An integrator of visitor attractions needs a small aircraft for sightseeing and display flights at a customer's lakeside site. There is grass and water but no runway. The product is a crewed, disc-shaped, battery-electric hexacopter that rises vertically and can also alight on water. It carries a pilot and one passenger, who board on foot from a portable step. Bystanders may stand beside it, so its propellers must be out of reach from the side.

The integrator adds the customer's panel instruments and a panoramic camera, which needs a clear view all round from the highest point. It parks the craft outdoors in a marked bay, moves it through a low hangar door and charges it from the site's own chargers.

The maker is a small metal and sheet-plastic workshop. It lays no composite laminate, and the plastic sheet it stocks is 1,250 mm wide; wider sheet is a costly special order.

| Need | Target or limit |
|---|---|
| Volume | 10 a year |
| Payload | two people of 75 kg |
| Hover, pilot alone | 15 minutes |
| Empty mass | 415 kg |
| Width / height over all | 5.6 m / 2.3 m |
| Touch-down, two aboard | 2 m/s on level grass |
| Parked and empty | not tipped by 95 kg at any point of the rim |
| On calm water, two aboard | floats with its propellers clear |
| One battery or motor lost | holds a hover with two aboard |
| Site chargers | 720 V battery system |
| Panel instruments | 22.5 mm holes, IEC 60947-5-1 |
| Camera | 1/4-20 thread, ISO 1222 |
| Environment | outdoors, rain and spray |
| Build cost | under €250,000 |

---

### Weight and energy come first

Fifteen minutes at my planned 161 kW takes 40 kWh. At 195 Wh/kg that is about 205 kg of packs, half the mass target. I therefore size the packs for the pilot alone, as the brief asks, and not for two. Six packs of 720 V and 10 Ah hold 43.2 kWh and weigh 6 × 37 = 222 kg. Motor kits, controllers and propellers add 12 × 6.9 = 83 kg. With hull and frame I estimate 615 kg empty, and 773 kg (7,580 N) with wiring and two people.

A touch-down at 2 m/s then brings 0.5 × 773 × 2² = 1,550 J. Four main struts at 5,500 N and two lighter ones at 2,600 N give 27,200 N, or 3.6 g. At that force throughout, they stop the craft in 1,550 / (27,200 − 7,580) = 79 mm of their 100 mm stroke.

### Layout inside a 5.6 m bay

A 5.0 m disc leaves 0.3 m each side for handling. Six ducts of 1,434 mm stand on a circle of 1,635 mm radius, with the cockpit in the middle. The duct walls screen the blades, except at the very rim, where the hull is too thin.

| Question | Chosen | Alternative | Why it loses |
|---|---|---|---|
| Rotors in a duct | two, opposed, each with its motor | one | a lost motor leaves a dead duct; one motor would need about 88 N m in a hover |
| Path of the lift | arms from a centre frame | through the hull | the maker's hull is formed plastic, 2.7 to 3.6 mm thick |
| Feet | six | four, at 515 and 700 mm | 95 kg on the nose rim loads one strut with 930 × 2,494 / 515 = 4,500 N, over its 3,500 N gas spring, so the nose sinks |
| Way in | door turning inside a fixed dome | dome hinged at its edge | it can't swing past the camera's mast, which stands on the seat rails and passes through the dome's top |
| Hull sector | parted at the web between ducts | one piece | it is 1,734 mm deep; the stock sheet is 1,250 mm |

The two extra feet stand at 1,370 mm under nose and tail. The nearest tipping edge moves out to 623 mm, and the tipping load rises to 6,030 × 623 / 1,871 = 2,000 N.

### Twelve equal rotor drives

The craft steers by rotor speed alone, so there is no pitch linkage or vane. Every drive is the same but for the hand of its propeller:

- **Torque needed.** Of the 161 kW about 144 kW reaches the shafts, 12 kW each. At 2,900 rpm that is 40 N m, and about 44 N m with two aboard.
- **Motor.** A 152 × 70 mm stator gives 60 N m rated and 100 N m peak. The rated air-gap shear is 2 × 60 / (π × 0.152² × 0.070) = 24 kPa, which suits air cooling. No reducer is needed.
- **Bearings.** The shaft runs in two 6004 bearings. One outer ring is bonded and takes the thrust, 630 N in a hover with two aboard; the other slides as the carrier warms.
- **Arm.** A 60 × 4 mm tube carries 1,264 N at 760 mm from its outer clamp. With a section modulus of 9,240 mm³ that is 104 MPa. At full thrust, an estimated 1.84 times the weight, it is 191 MPa, so I take 7075-T6, which yields near 500 MPa; fatigue has yet to be worked out.
- **Root.** The outer clamp sees 1,264 × 910 / 140 = 8.2 kN. The welded saddles take this, not the cap screws; their welds must still be worked out for the 15 kN of full thrust.

The blades clear the duct by 74 mm. This allows for hull and arm movement, but a gap this wide gives the lift little help.

### No single battery may unbalance it

Each pack feeds one rotor in the duct beside it and one of opposite sense in the duct opposite. A lost pack leaves every duct at least one working rotor, with no net roll, pitch or yaw. I estimate 55 N m at the hardest-worked motor, too close to its 60 N m rating to pass on an estimate.

Two avionics lanes have their own converter, board, flight computer and CAN lines. Either one flies the craft.

### Frame, hull and water

Six 120 × 80 × 3 mm posts, joined by 40 × 40 × 4 mm ring beams, carry arms, packs and the four main feet. Caps keep the posts' ends square. Plywood ribs carry the hull, and those of nose and tail also take the two outer feet. The hull takes only its own and the dome's weight, wind, water and one person on the reinforced nose walkway.

Bulkheads part the outer hull into six floats, each with a 10 litre buoyancy cube. A belly under the cockpit adds lift. Titanium firewalls, 0.4 mm thick, part the packs from the people.

### What ten a year allows

The cost aim and the volume don't pay for a forming tool for each kind of shell. All 24 hull shells come off two forming tools, because upper and lower halves share one. They fit the stock sheet; belly and dome, 1.6 and 1.5 m across, need wider sheet to order. Most of the frame is stock section.

| Pieces | Material | Process and what it asks |
|---|---|---|
| Hull shells, belly, treads | ABS; flame-retardant for the inner shells | formed; drafted duct walls, rounded lips |
| Ribs, bulkheads, floor, consoles | marine plywood | cut flat, sealed or painted |
| Centre frame, main legs | 6061-T6; battery trays 5052-H32 | mostly sawn, drilled, welded |
| Arms, mast | 7075-T6 | sawn tube and rod, drilled |
| Mounts, carriers, bells | 6061-T6 | turned; mounts also milled |
| Shafts | stainless 303 | turned; bearing and bell seats in one chucking |
| Firewalls, air pipes | titanium grade 2 | laser-cut sheet, sawn tube |
| Dome, door | acrylic | formed, trimmed |
| Avionics cases | PA12 | printed, sealed |

I buy motor kits, controllers, propellers, packs, contactor boxes, struts, seats, seat belts and instruments.

### Leads in spray and rotor wash

At 720 V a drive draws about 187,000 / 720 / 12 = 22 A with two aboard, and an estimated 33 A with a pack lost and the rest low. A sleeved 10 mm² pair runs to each controller through a sealed grommet in the duct wall. The phase leads run inside the arm tube, so little hangs in the airflow.

### Building it and getting back in

Weld the frame. Build the arms with their motors and controllers, then clamp and pin them. Fit firewalls, contactor boxes and avionics. Bolt on the ribs, bond the lower shells, lay the looms and close the upper shells. Belly, feet, cockpit, packs, seats, dome and propellers follow.

Propellers, motors and controllers are reached in the ducts, once the grilles, still to be added, are off. Packs come out through the cockpit; the four at the sides need a seat lifted out first. Looms behind bonded shells are hard to reach, so access hatches must be added.

### Check against the brief

| Target | Verdict |
|---|---|
| 10 a year | met: two forming tools serve all the hull shells, and no piece made here needs a casting or injection mould |
| Two people of 75 kg | two seats drawn; their hold at 3.6 g and the lift to be tested |
| 15 minutes, pilot alone | missed: 43.2 / 161 gives 16.1 minutes to empty, which leaves only 1.1 to land; the packs must grow by a landing reserve, sized on the thrust stand, which adds mass; the looms and console ledges close above them must make way |
| 415 kg empty | missed: about 615 kg, or 623 kg with wiring; packs and drives leave 415 − 222 − 83 = 110 kg for all the rest, so I ask the buyer whether a heavier craft will do |
| 5.6 m / 2.3 m | met: 5.03 m over the nose camera, 2.01 m; the craft has no wheels, so a trolley for the hangar has to be designed |
| 2 m/s touch-down | not shown: 79 of 100 mm needs a constant force, but damping fades with speed; the stroke must be worked out from the struts' force curve, and lengthened if short; frame to be tested |
| 95 kg on the rim | met: 2,000 N, or an estimated 1,630 N with the struts' give, against 930 N |
| Afloat, propellers clear | to be tested: about 55 mm estimated |
| One battery or motor lost | to be tested: 55 of 60 N m estimated |
| 720 V chargers | voltage met: 720 V packs, a socket on each contactor box; the buyer must name the chargers' plug and signals |
| 22.5 mm holes | size met, 22.5 mm; but the panels are 8 mm thick and standard units need clamp only 6 mm, so they must be thinned round the holes |
| 1/4-20 camera thread | met, at the mast top; view clear all round, with the lenses 0.25 m above the dome |
| Propellers out of reach from the side | missed: the blades turn 142 mm above and below the mid-plane, the ducts' outer lips end under 140 mm, and the tips pass 0.21 m inside the hull's edge |
| Boarding from a portable step | missed: the walkway narrows to about 0.1 m; where the gangway rests and how it is held have to be worked out |
| Rain and spray | to be tested |
| Under €250,000 | not costed, so parts and hours must be priced before release; shared tools, stock sections and bought drives serve it |

I accept these weak spots only with the changes named:

- A pessimistic estimate puts the hover with two at 301 kW, or 8.6 minutes. At the same speed that is 44 × 301 / 187 = 71 N m a motor, over its rating. A thrust stand must settle this before flight; if it bears this out, stronger motors and larger packs are needed. At my planned 187 kW it is 13.9 minutes.
- There is no parachute. A rocket-drawn one must be added to the centre frame; its way past mast and rotors and its least working height have to be worked out.
- The blades pass just beyond the ducts' outer lips, so nobody may stand at the rim while they turn. A fixed grille must close each duct above and below, out of a finger's reach of the blades; the thrust stand must show what lift it costs.
- Off the walkway, the hull doesn't bear a foot, and between the ducts' lips the walkway is only about 0.1 m wide. A gangway with handrails must bridge it, from the portable step to the tread before the doorway.
- A hard landing with drift may make the ring beams' weld corners yield locally, so they are inspected afterwards. That is no cure: gussets or thicker beams must be worked out before release.
- The 55 mm above the water suits calm water only.

Not yet in the model that follows:

- Grilles, parachute, gangway, trolley, access hatches for the looms, panels thinned round their holes, stronger ring beam corners and larger packs: each holds up its release.
- Mass: grilles, parachute and larger packs come on top of the 623 kg, and 773 × (60 / 55 − 1) = 70 kg more already brings the hardest-worked motor to its 60 N m with a pack lost, before the grilles cost any lift. Past that, stronger motors must be chosen. Hover, lost battery or motor, touch-down and floating must be worked out again at the new mass, and the buyer's answer to it is due before packs are ordered.

design.py (build123d, millimetres) builds the pieces and their assembly, and ends with product, the parts list, where each made piece names the folder of its shop programs. Its other words: bodies: what moves as one, the first standing still; joins: how the copies of a body hold; joints: a tree, each at 0 in the pose drawn; after: joints that move first; holds_by: the pair that keeps a setting, or hand, or load; stops: copies that meet at the end of a range; order: each copy with the way it comes from, and how far; show: about six seconds of the product at work; carries: the load of its use; yearly: how many are made in a year; spec: the ratings, loads, sizes and flows of such a product; drives: what moves each axis; tools: tool points with their payload; balances: it walks, flies, swims or balances; harnesses: wires and cables with their ends, holds and runs, cut to length. Part 1 of 4:

FILE: design.py
"""Crewed amphibious disc eVTOL: six ducts, twelve direct-drive propellers. The nose points to -y."""

import functools
import math

from build123d import *
from build123d.importers import BRep_Builder


# Arm pieces have x along their arm, bay pieces along the line between two ducts; their z counts from the rim.
RIM_Z = 800
ROTOR_RING_R = 1635

HULL_R, SKIN, FLOAT_SKIN = 2494, 2.7, 3.6
CROWN_R, SHOULDER_R, NOSE_R, NOSE_ARC = 14500, 900, 125, 66
HULL_HALF_H, WELL_R = 325, 760
DUCT_R, DUCT_DRAFT, LIP_R = 717, 3, 30
WEB_X = 1416  # each sector is parted at its narrowest web to come out of a 1250 sheet
BOND, SHELL_ARC = 0.2, 59.98  # room for the adhesive; shells and ribs are trimmed to each other on assembly, and their joints take up to 1
BOOT_D, BOOT_L, BOOT_X = 70, 22, 905
LEAD_AZ, LEAD_Z = 7, 45  # where the controllers' leads pass the duct wall, about the duct's axis
POWER_HOLE, POWER_BORE, SIGNAL_HOLE, SIGNAL_BORE = 20, 14, 9, 4.5
VENT_AT, VENT_D = (930, 30), 12
DRAIN_AT, DRAIN_D = (1470, -35), 20
RIM_HOLE_AZ, RIM_HOLE_DIP = 1.6, 18
LIGHT_T, LIGHT_H = 6, 14
SEAM_T, SEAM_H = 1.5, 24  # strips behind the level seam
OUTER_SEAM_ARC, INNER_SEAM_ARC, RIM_SEAM_ARC = 117, 52, 59
STRAP_W, STRAP_T, STRAP_KNEE_R = 40, 2, 100  # straps behind the seams under and over each arm
RIB_T, RIB_X, BULKHEAD_T = 5, 757, 8
WEB_WINDOW, WEB_WINDOW_AT = (48, 410), (42, -35)
RIB_BAY_X, RIB_BAY_R = 950, 6
RIB_WINDOWS = [(1215, 290, 440), (1685, 430, 290)]  # middle, length, height
END_RIB_WINDOWS = [(1190, 240, 440), RIB_WINDOWS[1]]
RIB_HOLE_D, RIB_HOLE_X = 80, 2330
CUBE_X, CUBE, CUBE_WALL = 2090, 220, 0.5  # an air-tight cube in each float keeps some lift in it when it is holed
TREAD_INSET, TREAD_CLEAR_R = 7.9, 770  # doublers make the walkway so thick, clear of the ducts' lips
INNER_TREAD, OUTER_TREAD = (825, 1300, 36), (1530, 2380, 12)  # from radius, to radius, arc
WALKWAY_RIB_AZ, WALKWAY_RIB_X, WALKWAY_WINDOWS = 5, 1810, [(1980, 200, 270), (2240, 200, 190)]
WEB_HOLE, WEB_HOLE_D = (22, 200), 12  # one on each side of the rib; they vent the float above the water line
BELLY_Z, BELLY_FLAT_R, BILGE_R, BELLY_ARC, BELLY_T, BELLY_FLANGE_R, BELLY_ROOT_R = 221, 545, 220, 80, 3.5, 805, 10

# Centre frame: welded aluminium tube
FRAME_H, BOX_CORNER_R = 560, 0.5
POST_X, POST_W, POST_B, POST_WALL, POST_HOLE = 795, 120, 80, 3, 62
POST_WINDOW_D, POST_WINDOW_Z = 70, (-185, -95, 95, 185)
POST_CAP_T, POST_CAP_GAP, POST_CAP_R, POST_DRAIN_D = 4, 0.1, 1, 8
BEAM_X, BEAM, BEAM_WALL = 735, 40, 4  # 68 MPa at its welds with 1000 N on the rim
BEAM_Z = (FRAME_H - BEAM) / 2
BAY_HALF_H = FRAME_H / 2 - BEAM
UPRIGHT, UPRIGHT_T, UPRIGHT_Y = 20, 8, 205
RACK_X = BEAM_X - BEAM / 2
BATTERY_SCREW_Z, LEDGE_SCREW_Z, SWITCHGEAR_Z = (-190, -30), 68, 176
UPRIGHT_HOLE_Z = (*BATTERY_SCREW_Z, LEDGE_SCREW_Z, SWITCHGEAR_Z)
JOIST_Y, JOIST_H = -470, 30  # carries the deck's edge: 45 MPa at its welds under 1000 N
LUG_L, LUG_H, LUG_T, LUG_BOLT_X = 110, 38, 6, 815
KEEL_Z, KEEL_START, KEEL_BEND_R, KEEL_WALL = 250, 40, 200, 3
KEEL_BOTTOM, KEEL_TOP = KEEL_Z - BEAM / 2, KEEL_Z + BEAM / 2
RIVET_NUT_D, RIVET_NUT_L, RIVET_NUT_FLANGE = 7, 11, (10, 1)
HUB_R, HUB_T, HUB_HOLE = 100, 4, 40
TRAY_L, TRAY_H, TRAY_T, TRAY_BEND_R = 190, 80, 1.5, 2.5
TRAY_WINDOW, TRAY_WINDOW_AT = (125, 130, 20), [(100, -90), (100, 90)]
TRAY_W = 2 * UPRIGHT_Y - UPRIGHT
CONVERTER_SCREW_X, CONVERTER_SCREW_Z = (780, 880), -195
CLAMP_W, CLAMP_T, CLAMP_SLIT, CLAMP_SCREW_Y, SADDLE_H, CAP_H = 96, 20, 1, 39, 45, 38
ROOT_PIN_X, ROOT_PIN_D = 770, 8  # opened to size through post and arm once the rotors stand upright; here each is drilled alone

FOOT_X, SIDE_FOOT_X, STEADY_X = 515, 700, 1370
LEG_D, LEG_WALL, LEG_Z, LEG_TOP, SIDE_LEG_TOP = 60, 6, 212, 430, 725
LEG_BOLT_Z, LEG_BOLT_HOLE, BRACE_H = 413, 8.2, 30
LEG_LUG_T, LEG_LUG_Z = 8, (524, 712)
LEG_BOOT_L, SIDE_BOOT_Z, SIDE_BOOT_L = 16, 250, 92
LEG_SEAL_BORE, LEG_SEAL_CORD, LEG_SEAL_Z = 43, 3, 224
LEAD_IN_L, LEAD_IN_ANGLE = 4, 15  # for the O-ring, to ISO 3601-2
STRUT_STROKE, STRUT_COLLAR_H, STRUT_GUIDE_TOP, STRUT_TOP = 100, 8, 290, 425  # its gas keeps it at full length under the parked craft
ROD_D, PISTON_D, PISTON_H = 32, 38, 10
BUFFER_D, BUFFER_H, BUFFER_THREAD_L, BUFFER_STUD_L = 70, 30, 12, 18  # lets the pad tilt to the ground
PAD_T, PAD_TOP, PAD_FLAT_R, PAD_EDGE_R = 2, 70, 37, 20
PAD, SIDE_PAD = (186, 17), (90, 40)  # radius, slope
SOLE_T, SOLE_W = 5, 20
STEADY_TOP, STEADY_BOOT_Z, STEADY_SLOT_Z, STEADY_SLOT_W = 960, 507, 527, RIB_T + BOND
BUNG_Z, BUNG_T = 440, 8  # shuts a steady's leg above its strut, whose bolt lies in the water
CLEAT_A, CLEAT_B, CLEAT_T, CLEAT_Z = 60, 40, 4, (555, 955)  # along the leg, along the web frame
STEADY_BOLT_Z, CLEAT_BOLT_Y, CLEAT_BOLT_Z = (580, 930), 52, (610, 900)

ARM_D, ARM_WALL, ARM_ROOT, ARM_TIP = 60, 4, 705, 1529
TIP_BOLT_X = (1482, 1518)
LINER_L, LINER_BORE = 55, 45
PHASE_X, PHASE_HOLE, PHASE_BORE = 945, 16, 12.5
COLLAR_D, COLLAR_L, COLLAR_BASE, COLLAR_RECESS_D, COLLAR_BORE = 72, 75, 8, 54, 21
PILOT_D, PILOT_L, COLLAR_SCREW_PITCH = 25, 5, 30
MOUNT_D, MOUNT_BORE, MOUNT_H, MOUNT_NOSE, MOUNT_NOSE_W = 166, 154, 60, 90, 48
MOUNT_VENT_D, MOUNT_VENT_AZ = 16, range(-120, 121, 30)
MOTOR_SCREW_Z, MOTOR_SCREW_AZ = 22, range(45, 360, 90)
ESC_X, ESC_L, ESC_H, ESC_Y0, ESC_Y1, ESC_FIN = 1085, 190, 100, 51, 90, 7
ESC_SCREW_PITCH, ESC_BOLT_PITCH, ESC_SEAT_Y = (140, 78), (176, 78), 56
ESC_LEAD_Y, ESC_LEAD_Z, ESC_GLAND_L, ESC_CAP_L = 72, 38, 8, 10
JAW_T, JAW_H, JAW_Y = 14, 96, 36
ESC_PLATE_T, ESC_WINDOW = 5, (150, 56)

# Motor: an outrunner of 36 slots and 42 poles
SPIGOT_Z, SPIGOT_BORE, FLANGE_T = 14, 136, 4
FLANGE_Z = MOUNT_H / 2
STATOR_BORE, STATOR_D, STATOR_Z, STATOR_L, STATOR_SHOULDER_D, SLOTS = 100, 152, 43, 70, 106, 36
WINDING_R = STATOR_D / 2 - 11
CARRIER_BOSS_D, CARRIER_TOP, CARRIER_BORE = 47, 115, 37
AIR_HOLES_PER_MOTOR, AIR_HOLE_R, AIR_HOLE_D = 10, 60, 12.5
CORE_HOLES, CORE_HOLE_R, CORE_HOLE_D = 8, 35.5, 23
TERMINAL_Z = 37
BEARING_BORE, BEARING_D, BEARING_W, BALL_D = 20, 42, 12, 6.35  # 6004-2RS C3
JOURNAL_D, HOUSING_D = BEARING_BORE + 0.01, BEARING_D + 0.02  # k5 and H7
BEARING_FLOAT = 0.2  # the outer ring at the foot is bonded; the other slides as the carrier warms
MAGNET_RING_D, MAGNET_RING_T, MAGNET_L, AIR_GAP, POLES = 164, 2.5, 72, 0.8, 42
BELL_D, BELL_Z, BELL_ROOF, BELL_TOP, BELL_LEDGE_D, BELL_HUB_D, BELL_BORE = 170, 38, 121, 124, 158, 56, 22
BELL_VENTS, BELL_VENT_D, BELL_VENT_DEPTH = 36, 7, 8  # they fling the cooling air out of the windings, and drain a lower motor
SHAFT_HEAD_D, SHAFT_HEAD_L, SHAFT_THREAD, SHAFT_END_Z, SPACER_D, SHAFT_WASHER_T = 28, 4, 12, 8, 27, 4
PROP_Z, PROP_HUB_D, PROP_HUB_T, PROP_PITCH = 142, 76, 22, 660
PROP_BORE, PROP_PCD = 15, 40
PROP_SEAT = PROP_Z - PROP_HUB_T / 2
PROP_PLATE_D, PROP_PLATE_T = 70, 4
# Blade: radius, chord, thickness, share of the helix angle
BLADE = [(22, 52, 18, 0), (70, 64, 19, 0.3), (130, 100, 17, 0.78), (200, 115, 14, 1), (330, 98, 10, 1), (470, 76, 7, 1), (590, 54, 5, 1), (650, 30, 3, 1)]

# Batteries and switchgear
PACK_W, PACK_D, PACK_H, EAR_T = 370, 230, 260, 3
PACK_Z, PACK_REAR = TRAY_T - BAY_HALF_H, RACK_X + PACK_D
FRONT_W, FRONT_LAP = 436, 14  # the units' front plates lap the firewall
SWITCHGEAR_D, SWITCHGEAR_W, SWITCHGEAR_H, SWITCHGEAR_FRAME_T = 150, 160, 108, 8
SERVICE_PLUG_Y, CHARGING_SOCKET_Y = -35, 45
CONVERTER_SIZE = (140, 30, 60)
FIREWALL_T, FIREWALL_W, FIREWALL_HALF_H, FIREWALL_STEP, FIREWALL_SCREW_Y = 0.4, 364, 272, (250, 248), 280
FIREWALL_X = RACK_X - FIREWALL_T
LOOM_AT, LOOM_HOLE, LOOM_BORE = (295, -20), 25, 18
PLUG_HATCH_W, PLUG_HATCH_WINDOW, PLUG_HATCH_SCREWS = 392, (150, 66), (340, 122)
AIR_PIPE_D, AIR_PIPE_WALL, AIR_PIPE_L, AIR_PIPE_AZ, AIR_PIPE_Z = 40, 0.8, 106, 56, -60  # each pack breathes from one duct and blows, or vents, into the next
AIR_PORT, AIR_PLATE_H, AIR_PLATE_T = (60, 30), 60, 0.8
AIR_GASKET_W, AIR_GASKET_T, AIR_SLEEVE_D, AIR_SLEEVE_L = 12, 6, 46, 36

# Cockpit: z counts from the ground
PANEL_T = 8
FLOOR_R, FLOOR_SCREW_R, FLOOR_HOLE = 600, 420, 11
FLOOR_SLOTS = [(30, 530, 50), (90, 475, 100), (150, 530, 50)]  # azimuth, from radius, width
FLOOR_TOP = KEEL_TOP + PANEL_T
RAIL_Y, RAIL_H, FRONT_RAIL_L, REAR_RAIL_L = 150, 80, 800, 1000  # each is welded across three keels
RAIL_Z, RAIL_TOP = KEEL_TOP + RAIL_H / 2, KEEL_TOP + RAIL_H
SEAT_X, SEAT_Z, SEAT_W = 250, 372, 440
SEAT_SCREW_X, SEAT_FLOOR_T, BOSS_D = 130, 8, 22
SEAT_FRONT, SEAT_REAR, SEAT_RECLINE, BACK_T, CUSHION_T = -210, 215, 14, 45, 60
BELT_X, BELT_W, BELT_T, BELT_SLOT_Z, BELT_SLOT = 100, 50, 2, 530, (66, 130)
LAP_Y, LAP_Z, LAP_SLOT = 60, 100, (70, 24)
LAP_X, HOOK_W = SEAT_W / 2 + 5, 32
BELT_EYE, RING_EYE = (10, 17, 25, 10), (5, 10, 12, 5)  # thread, its length, bore of the eye, its thickness
CONSOLE_Z, CONSOLE_SCREW_X = 892, 715
LEDGE_BOLT_AT = (688, 100)
CONSOLE = [(510, -300), (642, -300), (730, -148), (730, 148), (538, 480), (510, 480)]
BRACKET, BRACKET_T, BRACKET_L, BRACKET_HOLE = 40, 4, 50, 7.5
STICK_AT = (565, -40)
PILOT_STOP_AT = (570, -160)  # a second stop button, in reach from the harness
STICK_PEG_Y, STICK_PEG_D = 30, 6  # keeps the stick from turning on its neck
DECK_Z, DECK_SCREW_Y = RIM_Z + FRAME_H / 2, 120
DECK = [(-430, -750), (430, -750), (680, -317), (680, -255), (165, -255), (165, -413), (-231, -413), (-309, -550), (-374, -520), (-374, -290), (-680, -290), (-680, -317)]
NECK_D, NECK_L = 22, 20  # instruments mount in the 22.5 hole of IEC 60947-5-1
INSTRUMENTS = {"Radio": (468, -302), "Display": (455, -425), "Mode panel": (310, -400), "Key switch": (225, -320), "Stop button": (270, -560), "Antenna 1": (0, -526), "Antenna 2": (0, -660)}
BRIDGE_Z, BRIDGE_L, BRIDGE_W, BRIDGE_T = SEAT_Z, 330, 25, 15
MAST_D, MAST_PITCH, MAST_THREAD_L, MAST_TOP, CAMERA_SIZE = 14, 2, 28, 1900, (48, 32, 112)

# Avionics: two like lanes in sealed cases on the front posts, 320 above the water line. x runs across a case, y up, z away from the post
CASE_Z, CASE_W, CASE_H, CASE_D, CASE_WALL, CASE_CORNER_R = 160, 160, 140, 48, 3, 6
CASE_EAR_Y, CASE_EAR_W, CASE_EAR_T = 88, 30, 6
LID_T, LID_GASKET_T, LID_GASKET_W, LID_SQUEEZE = 2, 2, 5, 0.4
LID_INSERT, BOARD_INSERT = (5, 4, 8), (4, 3, 5)  # diameter, thread, length
GLAND_D, GLAND_PITCH, GLAND_THREAD_L, GLAND_NUT_T, GLAND_Z, GLAND_L = 12, 1.5, 8, 3, 26, 22
SOCKET_X = {"J1": 58, "J2": 39, "J3": 20, "J4": -20, "J5": -39, "J6": -58}
BOARD_W, BOARD_H, BOARD_T, BOARD_Y, BOARD_Z, BOARD_SCREWS = 150, 80, 1.6, 16, 20, (140, 70)
SOCKET_Y = 10.4 - BOARD_H / 2  # the middle of a socket's pins, with its mouth at the edge
SOCKET_PEG_Y, SOCKET_PEG_D = SOCKET_Y - 5.82, 3  # Micro-Fit 43045
COMPUTER_SIZE, COMPUTER_Y = (44, 44, 24), 13
ALTIMETER_AZ, ALTIMETER_R, ALTIMETER_SIZE = 300, 330, (90, 70, 22)

# Dome, ring and door
DOME_R, DOME_CENTRE_Z, DOME_T = 786, 949, 5.1
OPENING_W, OPENING_TOP, OPENING_CORNER_R, OPENING_TILT = 630, 490, 120, 42  # as seen along the tilt
TRIM_W, TRIM_T, TRIM_SQUEEZE = 8, 2, 1
TAPE_T, RING_T, RING_IN, RING_OUT = 1.5, 3, 700, 802
RING_Z = RIM_Z + HULL_HALF_H + TAPE_T
RING_TOP = RING_Z + RING_T
GASKET_H, GASKET_FREE_H = 5, 7
PRESS_NUT_D, NUT_RELIEF_D = 6.4, 14
DOME_FOOT_Z = RING_TOP + GASKET_H
CLIP_AZ, CLIP_W, CLIP_T, CLIP_BEND_R, CLIP_LEAN, CLIP_SCREW_R, CLIP_TOE = 15, 24, 2, 2, 15, 784, 795
DOOR_R, DOOR_T, DOOR_W, DOOR_OVERLAP = 770, 3, 670, 35
SHOE_IN, SHOE_OUT, SHOE_T, SHOE_ARC, GROOVE_R, GROOVE_W, GROOVE_DEPTH = 718, 754, 8, 64, 746, 6, 4
LATCH_AZ, LATCH_LEAN, LATCH_D, LATCH_FLANGE_D, LATCH_H, LATCH_SLIDE = 20, 19.5, 60, 76, 24, 30
LATCH_PIN_D, LATCH_PIN_L, LATCH_PIN_DEPTH, LATCH_GUIDE_L, LATCH_STROKE = 6, 81, 14, 55, 7
LATCH_R, LATCH_SLOT, SHOE_SLOT = 734, (20, 7.6), (16, 6.4)
TRACK_OUT, TRACK_T, PACKER_OUT, PACKER_T = 725, 3, 716, 9
RIVET_R, RIVET_AZ, RIVET_D, RIVET_HOLE = 708, (-20, 0, 20), 5, 5.2
SILL_POST_R, SILL_POST_AZ, SILL_POST_D = 712, (-22.5, -7.5, 7.5, 22.5), 20
SILL_PLATE_R, SILL_PLATE = 794, (14, 56, 1.5)
STOP_R, STOP_D = 740, 8.5
STOP_AZ = 60 - SHOE_ARC / 2 - math.degrees(math.asin(STOP_D / 2 / STOP_R))  # the shoe meets its stop with the bolt over the middle of its slot
PIVOT_D, PIVOT_FLANGE_D, PIVOT_FLANGE_T, PIVOT_THREAD, PIVOT_PITCH, PIVOT_THREAD_L = 24, 34, 3, 20, 1.5, 16
DOME_TOP = DOME_CENTRE_Z + DOME_R
PIVOT_L, PIVOT_HOLE = DOME_R - DOOR_R + DOOR_T + 0.3, PIVOT_D + 0.5

UP = (Align.CENTER, Align.CENTER, Align.MIN)
DOWN = (Align.CENTER, Align.CENTER, Align.MAX)
CLEARANCE = {3: 3.2, 4: 4.5, 5: 5.5, 6: 6.6, 8: 9, 10: 11}
TAP_DRILL = {4: 3.3, 5: 4.2, 6: 5, 8: 6.8, 10: 8.5, 14: 12}
SADDLE_THREAD = (20, 25)  # depth tapped, depth drilled


def polar(r, angle, z=0):
    return Vector(r * math.cos(math.radians(angle)), r * math.sin(math.radians(angle)), z)


def facing(point, normal):
    """A place whose z points along the normal."""
    return Location(Plane(point, z_dir=normal))


def half_section(outside, inside=(), edge=0.5):
    """The half section of a turned piece from steps of (diameter, from z, to z), its outer corners broken."""
    with BuildSketch() as section:
        for steps, mode in ((outside, Mode.ADD), (inside, Mode.SUBTRACT)):
            for d, z0, z1 in steps:
                with Locations((0, z0)):
                    Rectangle(d / 2, z1 - z0, align=Align.MIN, mode=mode)
        face = section.face()
        corners = [v for v in section.vertices() if v.X > 0 and sum(face.is_inside((v.X + dx, v.Y + dy, 0)) for dx in (-0.2, 0.2) for dy in (-0.2, 0.2)) == 1]
        chamfer(corners, edge)
    return Plane.XZ * section.sketch


def ring_sector(r_in, r_out, arc):
    """Part of a flat ring, even about +x."""
    with BuildSketch() as sector:
        with BuildLine():
            inner, outer = CenterArc((0, 0), r_in, -arc / 2, arc), CenterArc((0, 0), r_out, -arc / 2, arc)
            Line(inner @ 0, outer @ 0)
            Line(inner @ 1, outer @ 1)
        make_face()
    return sector.sketch


def box_section(w, h, wall):
    with BuildSketch() as section:
        RectangleRounded(w, h, wall + BOX_CORNER_R)
        RectangleRounded(w - 2 * wall, h - 2 * wall, BOX_CORNER_R, mode=Mode.SUBTRACT)
    return section.sketch


def formed(part):
    """A large formed or moulded skin holds half a millimetre."""
    for vertex in part.vertices():
        BRep_Builder().UpdateVertex(vertex.wrapped, 0.05)
    return part


# ---------------------------------------------------------------- hull

NOSE_CENTRE = Vector(HULL_R - NOSE_R, 0)
SHOULDER_CENTRE = NOSE_CENTRE - polar(SHOULDER_R - NOSE_R, NOSE_ARC)
CROWN_START = math.degrees(math.acos(SHOULDER_CENTRE.X / (CROWN_R - SHOULDER_R)))
CROWN_CENTRE = SHOULDER_CENTRE - polar(CROWN_R - SHOULDER_R, CROWN_START)


def hull_profile(inset, start, below=0):
    """The upper half of the hull's section from the radius start outward: flat seat, crown, shoulder and nose."""
    crown_end = math.degrees(math.asin((HULL_HALF_H - inset - CROWN_CENTRE.Y) / (CROWN_R - inset)))
    with BuildSketch() as profile:
        with BuildLine():
            nose = CenterArc(NOSE_CENTRE, NOSE_R - inset, 0, NOSE_ARC)
            CenterArc(SHOULDER_CENTRE, SHOULDER_R - inset, NOSE_ARC, CROWN_START - NOSE_ARC)
            crown = CenterArc(CROWN_CENTRE, CROWN_R - inset, CROWN_START, crown_end - CROWN_START)
            skirt = [(HULL_R - inset + below / 20, -below)] if below else []
            Polyline(crown @ 1, (start, HULL_HALF_H - inset), (start, -below), *skirt, nose @ 0)
        make_face()
    return profile.sketch


@functools.cache
def hull_body(inset=0, below=0, arc=60, start=WELL_R):
    """The upper half of the hull between two ducts' axes, as a solid."""
    slope = math.tan(math.radians(DUCT_DRAFT))
    with BuildPart() as body:
        revolve(Plane.XZ.rotated((0, 0, -arc / 2)) * hull_profile(inset, start, below), revolution_arc=arc)
        with Locations(*[Pos(polar(ROTOR_RING_R, 30 * side, -100)) * Rot(0, 0, 120 * side) for side in (1, -1)]):
            Cone(DUCT_R + inset - 100 * slope, DUCT_R + inset + 400 * slope, 500, align=UP, mode=Mode.SUBTRACT)
        lips = [e for f in body.faces().filter_by(GeomType.CONE) for e in f.edges() if min((e @ 0).Z, (e @ 1).Z) > NOSE_R / 2]
        fillet(lips, LIP_R - inset)
    return body.part


def on_crown(x, y):
    """A place on the upper skin, z outward."""
    rise = math.sqrt(CROWN_R**2 - x**2 - y**2)
    return facing((x, y, CROWN_CENTRE.Y + rise), (x, y, rise))


def on_duct_wall(side, z):
    """Where leads pass the wall of the duct on that side of a bay, z into the duct."""
    way = polar(1, (210 + LEAD_AZ) * side)
    slope = math.copysign(math.tan(math.radians(DUCT_DRAFT)), z)
    return facing(polar(ROTOR_RING_R, 30 * side, z) + way * (DUCT_R + z * slope), Vector(0, 0, slope) - way)


# Lower shells are turned over about x, so these places are those of the shell as it is formed.
RIM_HOLES = [Rot(0, 0, -RIM_HOLE_AZ * side) * Pos(NOSE_CENTRE) * Rot(0, 90 - RIM_HOLE_DIP, 0) * Pos(0, 0, NOSE_R) for side in (1, -1)]
DRAIN = on_crown(*DRAIN_AT)
BOOT_HOLES = [facing(polar(ROTOR_RING_R - DUCT_R, 30 * side), polar(1, 30 * side)) for side in (1, -1)]
LEAD_HOLES = [on_duct_wall(side, LEAD_Z) for side in (1, -1)]
AIR_PORT_Y = ROTOR_RING_R / 2 - (polar(ROTOR_RING_R, 30).X - RIB_BAY_X) * math.tan(math.radians(AIR_PIPE_AZ))
AIR_HOLES = [facing(polar(ROTOR_RING_R, 30 * side, -AIR_PIPE_Z) - polar(DUCT_R + 2, AIR_PIPE_AZ * side), polar(1, AIR_PIPE_AZ * side)) for side in (1, -1)]
SKINS = {Keep.BOTTOM: SKIN, Keep.TOP: FLOAT_SKIN}  # inside and outside the web


@functools.cache
def hull_skin(keep):
    with BuildPart() as skin:
        add(hull_body(arc=SHELL_ARC))
        add(hull_body(SKINS[keep], 5, 61, WELL_R - 10), mode=Mode.SUBTRACT)
        split(bisect_by=Plane.XY.offset(BOND / 2))
        split(bisect_by=Plane.YZ.offset(WEB_X + (BOND if keep == Keep.TOP else -BOND) / 2), keep=keep)
    return skin.part


def make_upper_outer_shell():
    with BuildPart() as shell:
        add(hull_skin(Keep.TOP))
    return formed(shell.part)


def make_lower_side_shell():
    with BuildPart() as shell:
        add(hull_skin(Keep.TOP))
        with Locations(DRAIN):
            Cylinder(DRAIN_D / 2, 20, mode=Mode.SUBTRACT)
    return formed(shell.part)


def make_lower_nose_shell():
    """Two holes under the rim pass the camera's and the light strip's cables."""
    with BuildPart() as shell:
        add(make_lower_side_shell())
        with Locations(*RIM_HOLES):
            Cylinder(SIGNAL_HOLE / 2, 20, mode=Mode.SUBTRACT)
    return formed(shell.part)


def inner_shell(lead_hole):
    with BuildPart() as shell:
        add(hull_skin(Keep.BOTTOM))
        with Locations(*BOOT_HOLES):
            Cylinder(BOOT_D / 2, 30, rotation=(0, 0, 45), mode=Mode.SUBTRACT)
        with Locations(*LEAD_HOLES):
            Cylinder(lead_hole / 2, 20, mode=Mode.SUBTRACT)
    return shell.part


def make_upper_inner_shell():
    with BuildPart() as shell:
        add(inner_shell(POWER_HOLE))
        with Locations(on_crown(*VENT_AT)):
            Cylinder(VENT_D / 2, 20, mode=Mode.SUBTRACT)
        with Locations((0, 0, HULL_HALF_H)), Locations(*CLIP_HOLES):
            Cylinder(NUT_RELIEF_D / 2, 20, mode=Mode.SUBTRACT)
    return formed(shell.part)


def make_lower_inner_shell():
    with BuildPart() as shell:
        add(inner_shell(SIGNAL_HOLE))
        with Locations(*AIR_HOLES):
            Cylinder(AIR_SLEEVE_D / 2, 20, mode=Mode.SUBTRACT)
    return formed(shell.part)


STEADY_HOLE = Pos(STEADY_X, 0, on_crown(STEADY_X, 0).position.Z)


def make_lower_inner_end_shell():
    """Passes the leg of a steady."""
    with BuildPart() as shell:
        add(make_lower_inner_shell())
        with Locations(STEADY_HOLE):
            Cylinder(BOOT_D / 2, 30, mode=Mode.SUBTRACT)
    return formed(shell.part)


def rib_outline(windows):
    with BuildSketch() as outline:
        add(hull_profile(SKIN + BOND, RIB_X))
        split(bisect_by=Plane.YZ.offset(WEB_X - 2 * RIB_T), keep=Keep.BOTTOM)
        add(hull_profile(FLOAT_SKIN + BOND, RIB_X))
        mirror(about=Plane.XZ)
        for x, length, height in windows:
            with Locations((x, 0)):
                RectangleRounded(length, height, 80, mode=Mode.SUBTRACT)
        with Locations((RIM_SEAM_R - BOND, 0)):
            Rectangle(30, NOSE_R, align=(Align.MIN, Align.CENTER), mode=Mode.SUBTRACT)
    return outline.sketch


def rib_plate(windows):
    """Carries one float on the frame. It forks round the battery and is halved into the web bulkhead."""
    with BuildPart() as rib:
        with BuildSketch():
            add(rib_outline(windows))
            with Locations((RIB_X, 0)):
                RectangleRounded(2 * (RIB_BAY_X - RIB_X), 2 * BAY_HALF_H, RIB_BAY_R, mode=Mode.SUBTRACT)
            with Locations((CUBE_X, 0)):
                RectangleRounded(CUBE + BOND, CUBE + BOND, 20, mode=Mode.SUBTRACT)
            with Locations((RIB_HOLE_X, 0)):
                Circle(RIB_HOLE_D / 2, mode=Mode.SUBTRACT)
            with Locations((WEB_X, WEB_HOLE[1])):
                Rectangle(2 * RIB_T + BOND, HULL_HALF_H, align=(Align.CENTER, Align.MIN), mode=Mode.SUBTRACT)
            with Locations((LUG_BOLT_X, BEAM_Z), (LUG_BOLT_X, -BEAM_Z)):
                Circle(CLEARANCE[8] / 2, mode=Mode.SUBTRACT)
        extrude(amount=RIB_T)
    return rib.part


def make_rib():
    return rib_plate(RIB_WINDOWS)


def make_tail_rib():
    """Stands in the slot of a steady's leg, and is notched for its boot."""
    with BuildPart() as rib:
        add(rib_plate(END_RIB_WINDOWS))
        with BuildSketch():
            with Locations((STEADY_X, STEADY_SLOT_Z - RIM_Z)):
                Rectangle(BOOT_D + 2, 40, align=(Align.CENTER, Align.MAX))
            with Locations(*[(STEADY_X, z - RIM_Z) for z in STEADY_BOLT_Z]):
                Circle(CLEARANCE[8] / 2)
        extrude(amount=RIB_T, mode=Mode.SUBTRACT)
    return rib.part


def tread_seats():
    """What a rib under the walkway gives up to the treads."""
    with BuildSketch() as seats:
        for first, last, _ in (INNER_TREAD, OUTER_TREAD):
            with Locations((first - 2, 0)):
                Rectangle(last - first + 4, HULL_HALF_H, align=Align.MIN)
        add(hull_profile(TREAD_INSET + BOND, RIB_X), mode=Mode.SUBTRACT)
    return seats.sketch


def make_nose_rib():
    with BuildPart() as rib:
        add(make_tail_rib())
        extrude(tread_seats(), amount=RIB_T, both=True, mode=Mode.SUBTRACT)
    return rib.part


def make_walkway_rib():
    with BuildPart() as rib:
        with BuildSketch():
            add(rib_outline(WALKWAY_WINDOWS))
            Rectangle(2 * WALKWAY_RIB_X, 2 * HULL_HALF_H, mode=Mode.SUBTRACT)
            add(tread_seats(), mode=Mode.SUBTRACT)
        extrude(amount=RIB_T)
    return rib.part


def under_tread(sector, inset):
    """What lies under a tread's outline, up to that depth below the hull's surface."""
    with BuildPart() as block:
        revolve(Plane.XZ.rotated((0, 0, -30)) * hull_profile(inset, WELL_R), revolution_arc=60)
        with BuildSketch():
            add(ring_sector(*sector))
            with Locations(polar(ROTOR_RING_R, 30), polar(ROTOR_RING_R, -30)):
                Circle(TREAD_CLEAR_R, mode=Mode.SUBTRACT)
        extrude(amount=HULL_HALF_H, both=True, mode=Mode.INTERSECT)
    return block.part


def tread(sector, skin):
    with BuildPart() as doubler:
        add(under_tread(sector, skin + BOND))
        revolve(Plane.XZ.rotated((0, 0, -30)) * hull_profile(TREAD_INSET, WELL_R), revolution_arc=60, mode=Mode.SUBTRACT)
    return formed(doubler.part)


def make_inner_tread():
    return tread(INNER_TREAD, SKIN)


def make_outer_tread():
    return tread(OUTER_TREAD, FLOAT_SKIN)


def web_plate(skin):
    inset, slope = skin + BOND / 2, math.tan(math.radians(DUCT_DRAFT))
    waist = ROTOR_RING_R / 2 - DUCT_R - inset
    top = on_crown(WEB_X + RIB_T, waist - LIP_R).position.Z - inset
    with BuildPart() as bulkhead:
        with BuildSketch() as outline:
            Polygon((waist, 0), (waist - top * slope, top), (top * slope - waist, top), (-waist, 0), (top * slope - waist, -top), (waist - top * slope, -top), align=None)
            fillet([v for v in outline.vertices() if abs(v.Y) > 1], LIP_R - skin)
            with Locations((0, WEB_HOLE[1])):
                Rectangle(RIB_T + BOND, 2 * top, align=(Align.CENTER, Align.MAX), mode=Mode.SUBTRACT)
            with Locations(WEB_HOLE, (-WEB_HOLE[0], WEB_HOLE[1])):
                Circle(WEB_HOLE_D / 2, mode=Mode.SUBTRACT)
        extrude(amount=RIB_T)
    return bulkhead.part


def make_web_bulkhead():
    """Shuts a float at its neck."""
    return web_plate(FLOAT_SKIN)


def make_web_frame():
    """Lies on the web bulkhead and takes the ends of the inner shells."""
    with BuildPart() as frame:
        add(web_plate(SKIN))
        with BuildSketch(), Locations(WEB_WINDOW_AT, (-WEB_WINDOW_AT[0], WEB_WINDOW_AT[1])):
            RectangleRounded(*WEB_WINDOW, 20)
        extrude(amount=RIB_T, mode=Mode.SUBTRACT)
    return frame.part


CLEAT_BOLT_AT = [(CLEAT_BOLT_Y * side, z - RIM_Z) for side in (1, -1) for z in CLEAT_BOLT_Z]


def end_web_plate(skin):
    """Under nose and tail, bulkhead and frame have no windows, and take the cleats of a steady."""
    with BuildPart() as plate:
        add(web_plate(skin))
        with Locations(*CLEAT_BOLT_AT):
            Hole(CLEARANCE[6] / 2)
    return plate.part


def make_end_web_bulkhead():
    return end_web_plate(FLOAT_SKIN)


def make_end_web_frame():
    return end_web_plate(SKIN)


def make_rim_bulkhead():
    """Parts two floats outside a duct and backs their seam."""
    inset, slope = FLOAT_SKIN + BOND, math.tan(math.radians(DUCT_DRAFT))
    wall = ROTOR_RING_R + DUCT_R + inset
    with BuildPart() as bulkhead:
        with BuildSketch() as outline:
            add(hull_profile(inset, RIB_X))
            Polygon((0, 0), (wall, 0), (wall + 400 * slope, 400), (0, 400), align=None, mode=Mode.SUBTRACT)
            fillet(outline.vertices().sort_by(Axis.Y)[-1], LIP_R - inset)
            mirror(about=Plane.XZ)
        extrude(amount=BULKHEAD_T)
    return bulkhead.part


INNER_SEAM_R, OUTER_SEAM_R = (DUCT_R + skin + SEAM_H / 2 * math.tan(math.radians(DUCT_DRAFT)) for skin in SKINS.values())
RIM_SEAM_R = NOSE_CENTRE.X + math.sqrt((NOSE_R - FLOAT_SKIN) ** 2 - (SEAM_H / 2) ** 2) - SEAM_T


def seam_strip(radius, arc):
    with BuildPart() as strip:
        extrude(ring_sector(radius, radius + SEAM_T, arc), amount=SEAM_H / 2, both=True)
    return strip.part


def make_outer_seam_strip():
    return seam_strip(OUTER_SEAM_R, OUTER_SEAM_ARC)


def make_inner_seam_strip():
    return seam_strip(INNER_SEAM_R, INNER_SEAM_ARC)


def make_rim_seam_strip():
    return seam_strip(RIM_SEAM_R, RIM_SEAM_ARC)


def under_strap(inset):
    """The hull's section in the plane of an arm, from the cockpit's well over the duct's lip down to the boot."""
    top, foot, draft = HULL_HALF_H - inset, BOOT_D / 2 + 1, math.tan(math.radians(DUCT_DRAFT))
    knee = math.sqrt(CROWN_R**2 - (HULL_HALF_H - CROWN_CENTRE.Y) ** 2)
    wall = ROTOR_RING_R - DUCT_R - inset
    lip = on_crown(wall - top * draft, 0).position.Z - inset
    with BuildSketch() as section:
        Polygon((WELL_R, foot), (wall - foot * draft, foot), (wall - lip * draft, lip), (knee, top), (WELL_R, top), align=None)
        fillet(section.vertices().sort_by_distance((wall, lip, 0))[0], LIP_R - inset)
        fillet(section.vertices().sort_by_distance((knee, top, 0))[0], STRAP_KNEE_R - inset)
    return section.sketch


STRAP_INSET = SKIN + BOND / 2


def make_seam_strap():
    with BuildPart() as strap:
        with BuildSketch(Plane.XZ):
            add(under_strap(STRAP_INSET))
            add(under_strap(STRAP_INSET + STRAP_T), mode=Mode.SUBTRACT)
        extrude(amount=STRAP_W / 2, both=True)
    return strap.part


def make_buoyancy_cube():
    """Taped into its window in a rib."""
    with BuildPart() as cube:
        Box(CUBE, CUBE, CUBE)
        fillet(cube.edges(), 20)
        add(offset(cube.part, -CUBE_WALL, mode=Mode.PRIVATE), mode=Mode.SUBTRACT)
        with Locations(Plane.ZX.offset(CUBE / 2)):
            Cylinder(21, 14, align=UP)
    return cube.part


BELLY_DEPTH = RIM_Z - HULL_HALF_H - BELLY_Z
LEG_HOLES = [polar(r, a, BELLY_DEPTH) for r, a in ((FOOT_X, 90), (FOOT_X, 270), (SIDE_FOOT_X, 0), (SIDE_FOOT_X, 180))]


def belly_body(inset, rim, below):
    """The belly as it is formed, bottom up, the hull's underside on z = 0."""
    flange = BOND / 2 + BELLY_T - inset
    with BuildPart() as body:
        with BuildSketch(Plane.XZ) as section:
            with BuildLine():
                bilge = CenterArc((BELLY_FLAT_R, BELLY_DEPTH - BILGE_R), BILGE_R - inset, 90, -BELLY_ARC)
                root = ((bilge @ 1).X + ((bilge @ 1).Y - flange) / math.tan(math.radians(BELLY_ARC)), flange)
                Polyline(bilge @ 1, root, (rim, flange), (rim, -below), (0, -below), (0, BELLY_DEPTH - inset), bilge @ 0)
            make_face()
            fillet(section.vertices().sort_by_distance(Vector(root))[0], BELLY_ROOT_R + inset)
        revolve()
    return body.part


def make_belly():
    """Its flange is bonded under the six lower inner shells."""
    with BuildPart() as belly:
        add(belly_body(0, BELLY_FLANGE_R, 0))
        add(belly_body(BELLY_T, BELLY_FLANGE_R + 5, 5), mode=Mode.SUBTRACT)
        with Locations(*LEG_HOLES):
            Hole(BOOT_D / 2)
        Hole(DRAIN_D / 2)
    return formed(belly.part)


def make_light_strip():
    with BuildPart() as strip:
        Cylinder(HULL_R + LIGHT_T, LIGHT_H)
        Hole(HULL_R)
    return strip.part


def make_grommet(hole, bore, wall=SKIN):
    """A flanged rubber bush; sealant beds it and fills it round its leads."""
    with BuildPart() as grommet:
        Cylinder(hole / 2 + 3, 2, align=UP)
        Cylinder(hole / 2, wall + 2, align=DOWN)
        Hole(bore / 2)
    return grommet.part


def make_drain_plug():
    """Its shank is larger than its hole, and a barb springs out behind the skin."""
    shank, barb = DRAIN_D / 2 + 0.4, DRAIN_D / 2 + 1
    with BuildPart() as plug:
        with BuildSketch(Plane.XZ):
            Polygon((0, 0), (shank - 3, 0), (shank - 3, -9), (shank - 1, -9), (barb, -5), (shank, -5), (shank, 0), (barb + 2, 0), (barb + 2, 2), (0, 2), align=None)
        revolve()
    return plug.part


def make_sleeve(d, bore, length):
    with BuildPart() as sleeve:
        Cylinder(d / 2, length, align=UP)
        Hole(bore / 2)
    return sleeve.part


def make_arm_boot():
    return make_sleeve(BOOT_D, ARM_D, BOOT_L)


def make_leg_boot():
    return make_sleeve(BOOT_D, LEG_D, LEG_BOOT_L)


def make_side_leg_boot():
    return make_sleeve(BOOT_D, LEG_D, SIDE_BOOT_L)


def make_nose_camera():
    with BuildPart() as camera:
        with Locations((HULL_R + 14, 0, -52)):
            Box(36, 50, 34)
        fillet(camera.edges(), 4)
        with Locations((HULL_R + 3, 0, -23)):
            Box(20, 18, 28)
        with Locations(facing((HULL_R + 32, 0, -52), (1, 0, 0))):
            Cylinder(8, 5, align=UP)
        with Locations(facing(NOSE_CENTRE, (0, 1, 0))):
            Cylinder(NOSE_R + TAPE_T, 60, mode=Mode.SUBTRACT)
    return camera.part


def make_camera_pad():
    with BuildPart() as pad:
        extrude(Pos(NOSE_CENTRE) * Rot(0, 9, 0) * (Plane.XZ * ring_sector(NOSE_R, NOSE_R + TAPE_T, 9)), amount=9, both=True)
    return pad.part


# ---------------------------------------------------------------- centre frame and feet


CASE_NUT_HOLES = [facing((-POST_W / 2, 0, CASE_Z + CASE_EAR_Y * end), (-1, 0, 0)) for end in (-1, 1)]


def make_post():
    with BuildPart() as post:
        extrude(box_section(POST_W, POST_B, POST_WALL), amount=FRAME_H / 2, both=True)
        with Locations(Plane.YZ):
            Hole(POST_HOLE / 2)
        with Locations(facing((ROOT_PIN_X - POST_X, 0, 0), (0, 1, 0))):
            Hole(ROOT_PIN_D / 2)
        with Locations(*[facing((0, 0, z), (0, 1, 0)) for z in POST_WINDOW_Z]):
            Hole(POST_WINDOW_D / 2)
        with Locations(*CASE_NUT_HOLES):
            Hole(RIVET_NUT_D / 2, POST_WALL + 1)
    return post.part


def make_post_cap():
    """Keeps a post's end square under the ring beams and a side leg; TIG-welded all round, as deep as the wall is thick, and dressed flush."""
    inset = POST_WALL + POST_CAP_GAP
    with BuildPart() as cap:
        with BuildSketch():
            RectangleRounded(POST_W - 2 * inset, POST_B - 2 * inset, POST_CAP_R)
        extrude(amount=POST_CAP_T)
        Hole(POST_DRAIN_D / 2)
    return cap.part


BEAM_L = (BEAM_X - POST_B) / math.cos(math.radians(30))  # along its axis, between two posts' flanks


def make_ring_beam():
    with BuildPart() as beam:
        extrude(Plane.XZ * box_section(BEAM, BEAM, BEAM_WALL), amount=BEAM_L, both=True)
        for side in (1, -1):
            split(bisect_by=Plane((0, side * BEAM_L / 2, 0), z_dir=polar(1, -60 * side)))
        with Locations(*[facing((-BEAM / 2, FIREWALL_SCREW_Y * side, 0), (-1, 0, 0)) for side in (1, -1)]):
            Hole(2, BEAM_WALL + 1)
    return beam.part


def make_deck_beam():
    with BuildPart() as beam:
        add(make_ring_beam())
        with Locations((0, DECK_SCREW_Y, BEAM / 2), (0, -DECK_SCREW_Y, BEAM / 2)):
            Hole(2, BEAM_WALL + 1)
    return beam.part


JOIST_L = 2 * (RACK_X + JOIST_Y / 2) / math.cos(math.radians(30))  # along its axis, between two deck beams


def make_deck_joist():
    with BuildPart() as joist:
        extrude(Plane.YZ * box_section(BEAM, JOIST_H, KEEL_WALL), amount=JOIST_L, both=True)
        for side in (1, -1):
            split(bisect_by=Plane((side * JOIST_L / 2, 0, 0), z_dir=polar(1, 90 + 60 * side)))
    return joist.part


def make_upright():
    with BuildPart() as upright:
        Box(UPRIGHT_T, UPRIGHT, 2 * BAY_HALF_H)
        with Locations(*[facing((0, 0, z), (-1, 0, 0)) for z in UPRIGHT_HOLE_Z]):
            Hole(3)
    return upright.part


def make_rib_lug():
    with BuildPart() as lug:
        with BuildSketch() as outline:
            Rectangle(LUG_L, LUG_H, align=(Align.MIN, Align.CENTER))
            fillet(outline.vertices().group_by(Axis.X)[-1], 10)
            with Locations((LUG_BOLT_X - BEAM_X - BEAM / 2, 0)):
                Circle(CLEARANCE[8] / 2, mode=Mode.SUBTRACT)
        extrude(amount=LUG_T)
    return lug.part


KEEL_RUN, KEEL_RISE = BEAM_X - KEEL_BEND_R, RIM_Z - FRAME_H / 2 - KEEL_Z

def make_keel():
    """Its hole vents it in welding; under the floor it takes a rivet nut."""
    with BuildPart() as keel:
        with BuildLine(Plane.XZ) as path:
            Line((KEEL_START, 0), (KEEL_RUN, 0))
            CenterArc((KEEL_RUN, KEEL_BEND_R), KEEL_BEND_R, -90, 90)
            Line((BEAM_X, KEEL_BEND_R), (BEAM_X, KEEL_RISE))
        sweep(Plane.YZ.offset(KEEL_START) * box_section(BEAM, BEAM, KEEL_WALL), path.line)
        with Locations((FLOOR_SCREW_R, 0, BEAM / 2)):
            Hole(RIVET_NUT_D / 2, 5)
    return keel.part


COPE_X = 20  # a tube that is coped to a leg is sawn so far from the leg's axis
BRACE_ANGLE, BRACE_L = math.degrees(math.atan2(KEEL_RISE, BEAM_X - FOOT_X)), math.hypot(KEEL_RISE, BEAM_X - FOOT_X)
BRACE_COPE = Rot(0, BRACE_ANGLE, 0)


def make_foot_keel():
    with BuildPart() as keel:
        extrude(Plane.YZ.offset(KEEL_START) * box_section(BEAM, BEAM, BEAM_WALL), amount=FOOT_X - COPE_X - KEEL_START)
        with Locations((FOOT_X, 0, 0)):
            Hole(LEG_D / 2)
        with Locations((FLOOR_SCREW_R, 0, BEAM / 2)):
            Hole(RIVET_NUT_D / 2, 5)
    return keel.part


def make_leg_brace():
    """Runs from the axis of a leg up to the underside of the ring beam."""
    with BuildPart() as brace:
        extrude(Plane.YZ * box_section(BEAM, BRACE_H, BEAM_WALL), amount=BRACE_L + BEAM)
        split(bisect_by=Plane(BRACE_COPE * Location(Plane.YZ.offset(COPE_X))))
        split(bisect_by=Plane(BRACE_COPE).offset(KEEL_RISE), keep=Keep.BOTTOM)
        with Locations(BRACE_COPE):
            Hole(LEG_D / 2)
    return brace.part


def make_hub_plate():
    with BuildPart() as plate:
        Cylinder(HUB_R, HUB_T, align=UP)
        Hole(HUB_HOLE / 2)
    return plate.part


def make_battery_tray():
    with BuildPart() as tray:
        with BuildSketch(Plane.YZ) as section:
            Rectangle(TRAY_W, TRAY_H, align=(Align.CENTER, Align.MIN))
            with Locations((0, TRAY_T)):
                Rectangle(TRAY_W - 2 * TRAY_T, TRAY_H, align=(Align.CENTER, Align.MIN), mode=Mode.SUBTRACT)
            fillet(section.vertices().group_by(Axis.Y)[1], TRAY_BEND_R)
            fillet(section.vertices().group_by(Axis.Y)[0], TRAY_BEND_R + TRAY_T)
        extrude(amount=TRAY_L)
        with BuildSketch(), Locations(*TRAY_WINDOW_AT):
            RectangleRounded(*TRAY_WINDOW)
        extrude(amount=TRAY_T, mode=Mode.SUBTRACT)
        with Locations(*[facing((x - RACK_X, -TRAY_W / 2, CONVERTER_SCREW_Z + BAY_HALF_H), (0, 1, 0)) for x in CONVERTER_SCREW_X]):
            Hole(CLEARANCE[4] / 2, 5)
    return tray.part


def clamp_half(width, height):
    """One half of a split clamp on the arm; y runs away from the slit."""
    with BuildSketch() as outline:
        with Locations((0, CLAMP_SLIT / 2)):
            Rectangle(width, height - CLAMP_SLIT / 2, align=(Align.CENTER, Align.MIN))
        Circle(ARM_D / 2, mode=Mode.SUBTRACT)
        fillet(outline.vertices(), 1)
    return outline.sketch


def make_root_saddle():
    with BuildPart() as saddle:
        extrude(clamp_half(CLAMP_W, SADDLE_H), amount=CLAMP_T)
        with Locations(*[facing((CLAMP_SCREW_Y * side, CLAMP_SLIT / 2, CLAMP_T / 2), (0, -1, 0)) for side in (1, -1)]):
            Hole(4, SADDLE_THREAD[0])
            Hole(TAP_DRILL[8] / 2, SADDLE_THREAD[1])
    return saddle.part


def make_root_cap():
    with BuildPart() as cap:
        extrude(clamp_half(CLAMP_W, CAP_H), amount=CLAMP_T)
        with Locations(*[facing((CLAMP_SCREW_Y * side, 0, CLAMP_T / 2), (0, 1, 0)) for side in (1, -1)]):
            Hole(CLEARANCE[8] / 2)
    return cap.part


LEG_BOLT = Pos(0, 0, LEG_BOLT_Z) * Rot(-90, 0, 0)
ROD_Z = PAD_TOP + BUFFER_H


def leg_tube(top):
    """Takes a strut from below: it stands on the strut's collar, and a cross bolt keeps the strut in."""
    with BuildPart() as leg:
        with BuildSketch(Plane.XY.offset(LEG_Z)):
            Circle(LEG_D / 2)
            Circle(LEG_D / 2 - LEG_WALL, mode=Mode.SUBTRACT)
        extrude(amount=top - LEG_Z)
        with Locations(LEG_BOLT):
            Hole(LEG_BOLT_HOLE / 2)
    return leg.part


def sealed_leg(top):
    """Its mouth leads the strut's O-ring into the bore."""
    bore_r = LEG_D / 2 - LEG_WALL
    with BuildPart() as leg:
        add(leg_tube(top))
        with Locations((0, 0, LEG_Z)):
            Cone(bore_r + LEAD_IN_L * math.tan(math.radians(LEAD_IN_ANGLE)), bore_r, LEAD_IN_L, align=UP, mode=Mode.SUBTRACT)
    return leg.part


def make_leg():
    return sealed_leg(LEG_TOP)


def make_side_leg():
    return sealed_leg(SIDE_LEG_TOP)


def make_steady_leg():
    """Its slot takes an end rib, to which it is bonded and bolted."""
    with BuildPart() as leg:
        add(leg_tube(STEADY_TOP))
        with BuildSketch(Plane.YZ), Locations((0, STEADY_TOP)):
            SlotCenterToCenter(2 * (STEADY_TOP - STEADY_SLOT_Z), STEADY_SLOT_W, rotation=90)
        extrude(amount=LEG_D, both=True, mode=Mode.SUBTRACT)
        with Locations(*[Pos(0, 0, z) * Rot(-90, 0, 0) for z in STEADY_BOLT_Z]):
            Hole(CLEARANCE[8] / 2)
    return leg.part


CLEAT_MID_Z, CLEAT_L = sum(CLEAT_Z) / 2, CLEAT_Z[1] - CLEAT_Z[0]
CLEAT_HOLES = [*[(facing((WEB_X - RIB_T - STEADY_X, 0, z - CLEAT_MID_Z), (0, -1, 0)), CLEARANCE[8]) for z in STEADY_BOLT_Z],
               *[(facing((0, CLEAT_BOLT_Y - LEG_D / 2, z - CLEAT_MID_Z), (-1, 0, 0)), CLEARANCE[6]) for z in CLEAT_BOLT_Z]]


def make_steady_cleat():
    """Leads a steady's side load into the web bulkhead; the one on the other flank is the same, turned over."""
    with BuildPart() as cleat:
        Box(CLEAT_A, CLEAT_T, CLEAT_L, align=(Align.MIN, Align.MIN, Align.CENTER))
        Box(CLEAT_T, CLEAT_B, CLEAT_L, align=(Align.MIN, Align.MIN, Align.CENTER))
        for place, d in CLEAT_HOLES:
            with Locations(place):
                Hole(d / 2, CLEAT_T + 1)
    return cleat.part


def make_steady_bung():
    with BuildPart() as bung:
        Cylinder(LEG_D / 2 - LEG_WALL, BUNG_T, align=UP)
    return bung.part


def make_leg_lug():
    with BuildPart() as lug:
        with BuildSketch() as outline:
            with Locations((POST_X - POST_W / 2 - SIDE_FOOT_X, 0)):
                Rectangle(POST_B - 5, POST_B - 2, align=(Align.MAX, Align.CENTER))
            fillet(outline.vertices().group_by(Axis.X)[0], LEG_D / 2)
            Circle(LEG_D / 2 + 0.15, mode=Mode.SUBTRACT)
        extrude(amount=LEG_LUG_T)
    return lug.part


def make_steady_strut():
    foot, roof = LEG_Z - STRUT_COLLAR_H, STRUT_GUIDE_TOP + PISTON_H + STRUT_STROKE
    with BuildPart() as barrel:
        bores = [(ROD_D + 0.1, foot, roof), (PISTON_D + 0.1, STRUT_GUIDE_TOP, roof)]
        revolve(half_section([(LEG_D, foot, LEG_Z), (LEG_D - 2 * LEG_WALL - 0.3, LEG_Z, STRUT_TOP)], bores, edge=1))
        with Locations(LEG_BOLT):
            Hole(LEG_BOLT_HOLE / 2)
    return barrel.part


def make_strut():
    """The same barrel, with a groove for the leg's seal."""
    with BuildPart() as barrel:
        add(make_steady_strut())
        with BuildSketch(Plane.XZ), Locations((LEG_SEAL_BORE / 2 + 0.1, LEG_SEAL_Z)):
            Rectangle(LEG_SEAL_CORD, LEG_SEAL_CORD + 1, align=(Align.MIN, Align.CENTER))
        revolve(mode=Mode.SUBTRACT)
    return barrel.part


def make_strut_rod():
    with BuildPart() as rod:
        revolve(half_section([(ROD_D, ROD_Z, STRUT_GUIDE_TOP), (PISTON_D, STRUT_GUIDE_TOP, STRUT_GUIDE_TOP + PISTON_H)], [(10, ROD_Z, ROD_Z + BUFFER_STUD_L + 4)]))
    return rod.part


def make_leg_seal():
    with BuildPart() as seal:
        Torus((LEG_SEAL_BORE + LEG_SEAL_CORD) / 2, LEG_SEAL_CORD / 2)
    return seal.part


def make_buffer():
    with BuildPart() as buffer:
        Cylinder(BUFFER_D / 2, BUFFER_H, align=UP)
        Cylinder(5, BUFFER_H + BUFFER_STUD_L, align=UP)
        Hole(5, BUFFER_THREAD_L)
    return buffer.part


PAD_RIM = PAD_TOP - PAD_T - SOLE_T


def pad_line(radius, slope, out):
    """A foot pad's section as it is spun, crown on z = 0, at that distance from the mandrel."""
    centre_r = radius - PAD_EDGE_R
    knee = Vector(centre_r, 0) + polar(PAD_EDGE_R, slope - 90)
    centre_z = (knee.X - PAD_FLAT_R) * math.tan(math.radians(slope)) - knee.Y
    with BuildLine() as line:
        edge = CenterArc((centre_r, centre_z), PAD_EDGE_R + out, slope - 90, 90 - slope)
        Polyline((0, -out), (PAD_FLAT_R + out * math.tan(math.radians(slope / 2)), -out), edge @ 0)
        Line(edge @ 1, (radius + out, PAD_RIM))
    return line.line


def spun_pad(radius, slope):
    with BuildPart() as pad:
        with BuildSketch(Plane.XZ):
            with BuildLine():
                add([*pad_line(radius, slope, 0).edges(), *pad_line(radius, slope, PAD_T).edges()])
                Line((0, 0), (0, -PAD_T))
                Line((radius, PAD_RIM), (radius + PAD_T, PAD_RIM))
            make_face()
        revolve()
        Hole(CLEARANCE[10] / 2)
    return pad.part


def make_foot_pad():
    return spun_pad(*PAD)


def make_side_foot_pad():
    return spun_pad(*SIDE_PAD)


def sole(radius):
    return make_sleeve(2 * radius + SOLE_W / 2, 2 * radius - 1.5 * SOLE_W, SOLE_T)


def make_foot_sole():
    return sole(PAD[0])


def make_side_foot_sole():
    return sole(SIDE_PAD[0])


# ---------------------------------------------------------------- arm


ARM_HOLES = [(ROOT_PIN_X, ROOT_PIN_D), (PHASE_X, PHASE_HOLE), *[(x, CLEARANCE[6]) for x in TIP_BOLT_X]]


def make_arm_tube():
    with BuildPart() as tube:
        with BuildSketch(Plane.YZ.offset(ARM_ROOT)):
            Circle(ARM_D / 2)
            Circle(ARM_D / 2 - ARM_WALL, mode=Mode.SUBTRACT)
        extrude(amount=ARM_TIP - ARM_ROOT)
        for x, d in ARM_HOLES:
            with Locations(facing((x, 0, 0), (0, 1, 0))):
                Hole(d / 2)
    return tube.part


def make_arm_plug():
    """Keeps what gets in at the motors' vents out of the cockpit."""
    with BuildPart() as plug:
        revolve(half_section([(ARM_D - 2 * ARM_WALL + 0.6, -12, 0), (ARM_D - 2, 0, 2)], [(ARM_D - 4 * ARM_WALL, -12, 0)]))
    return plug.part


def make_tube_liner():
    with BuildPart() as liner:
        revolve(half_section([(ARM_D - 2 * ARM_WALL - BOND, 0, LINER_L)], [(LINER_BORE, 0, LINER_L)], edge=1))
        with Locations(*[facing((0, 0, ARM_TIP - x), (0, 1, 0)) for x in TIP_BOLT_X]):
            Hole(CLEARANCE[6] / 2)
    return liner.part


COLLAR_X = ROTOR_RING_R - MOUNT_NOSE


def make_arm_collar():
    """Sockets the tube's tip; z runs inboard from the mount's nose."""
    with BuildPart() as collar:
        bores = [(COLLAR_BORE, -PILOT_L, COLLAR_L), (COLLAR_RECESS_D, COLLAR_BASE, COLLAR_L), (ARM_D + BOND, COLLAR_X - ARM_TIP, COLLAR_L)]
        revolve(half_section([(PILOT_D - 0.05, -PILOT_L, 0), (COLLAR_D, 0, COLLAR_L)], bores))
        with GridLocations(COLLAR_SCREW_PITCH, COLLAR_SCREW_PITCH, 2, 2):
            Hole(CLEARANCE[6] / 2)
        with Locations(*[facing((0, 0, COLLAR_X - x), (0, 1, 0)) for x in TIP_BOLT_X]):
            Hole(CLEARANCE[6] / 2)
    return collar.part


def mount_outline():
    with BuildSketch() as outline:
        Circle(MOUNT_D / 2)
        Rectangle(MOUNT_NOSE, MOUNT_NOSE_W, align=(Align.MAX, Align.CENTER))
        fillet(outline.vertices().group_by(Axis.X)[1], 11)
        fillet(outline.vertices().group_by(Axis.X)[0], 2)
    return outline.sketch


MOTOR_SCREWS = [facing(polar(MOUNT_D / 2, a, MOTOR_SCREW_Z), polar(1, a)) for a in MOTOR_SCREW_AZ]
MOUNT_VENTS = [facing(polar(MOUNT_D / 2, a), polar(1, a)) for a in MOUNT_VENT_AZ]
OVER = Rot(180, 0, 0)


def make_motor_mount():
    """A ring that takes one motor's spigot from above and one from below."""
    with BuildPart() as mount:
        extrude(mount_outline(), amount=MOUNT_H / 2, both=True)
        Hole(MOUNT_BORE / 2)
        chamfer(mount.edges().filter_by(GeomType.CIRCLE).filter_by(lambda e: abs(e.radius - MOUNT_BORE / 2) < 0.1), 0.5)
        with Locations(*MOUNT_VENTS):
            Hole(MOUNT_VENT_D / 2, 10)
        with Locations(*MOTOR_SCREWS, *[OVER * place for place in MOTOR_SCREWS]):
            Hole(CLEARANCE[6] / 2, 10)
        with Locations(Plane.YZ.offset(-MOUNT_NOSE)):
            Hole(PILOT_D / 2, 20)
            with GridLocations(COLLAR_SCREW_PITCH, COLLAR_SCREW_PITCH, 2, 2):
                Hole(3, 20)
    return mount.part
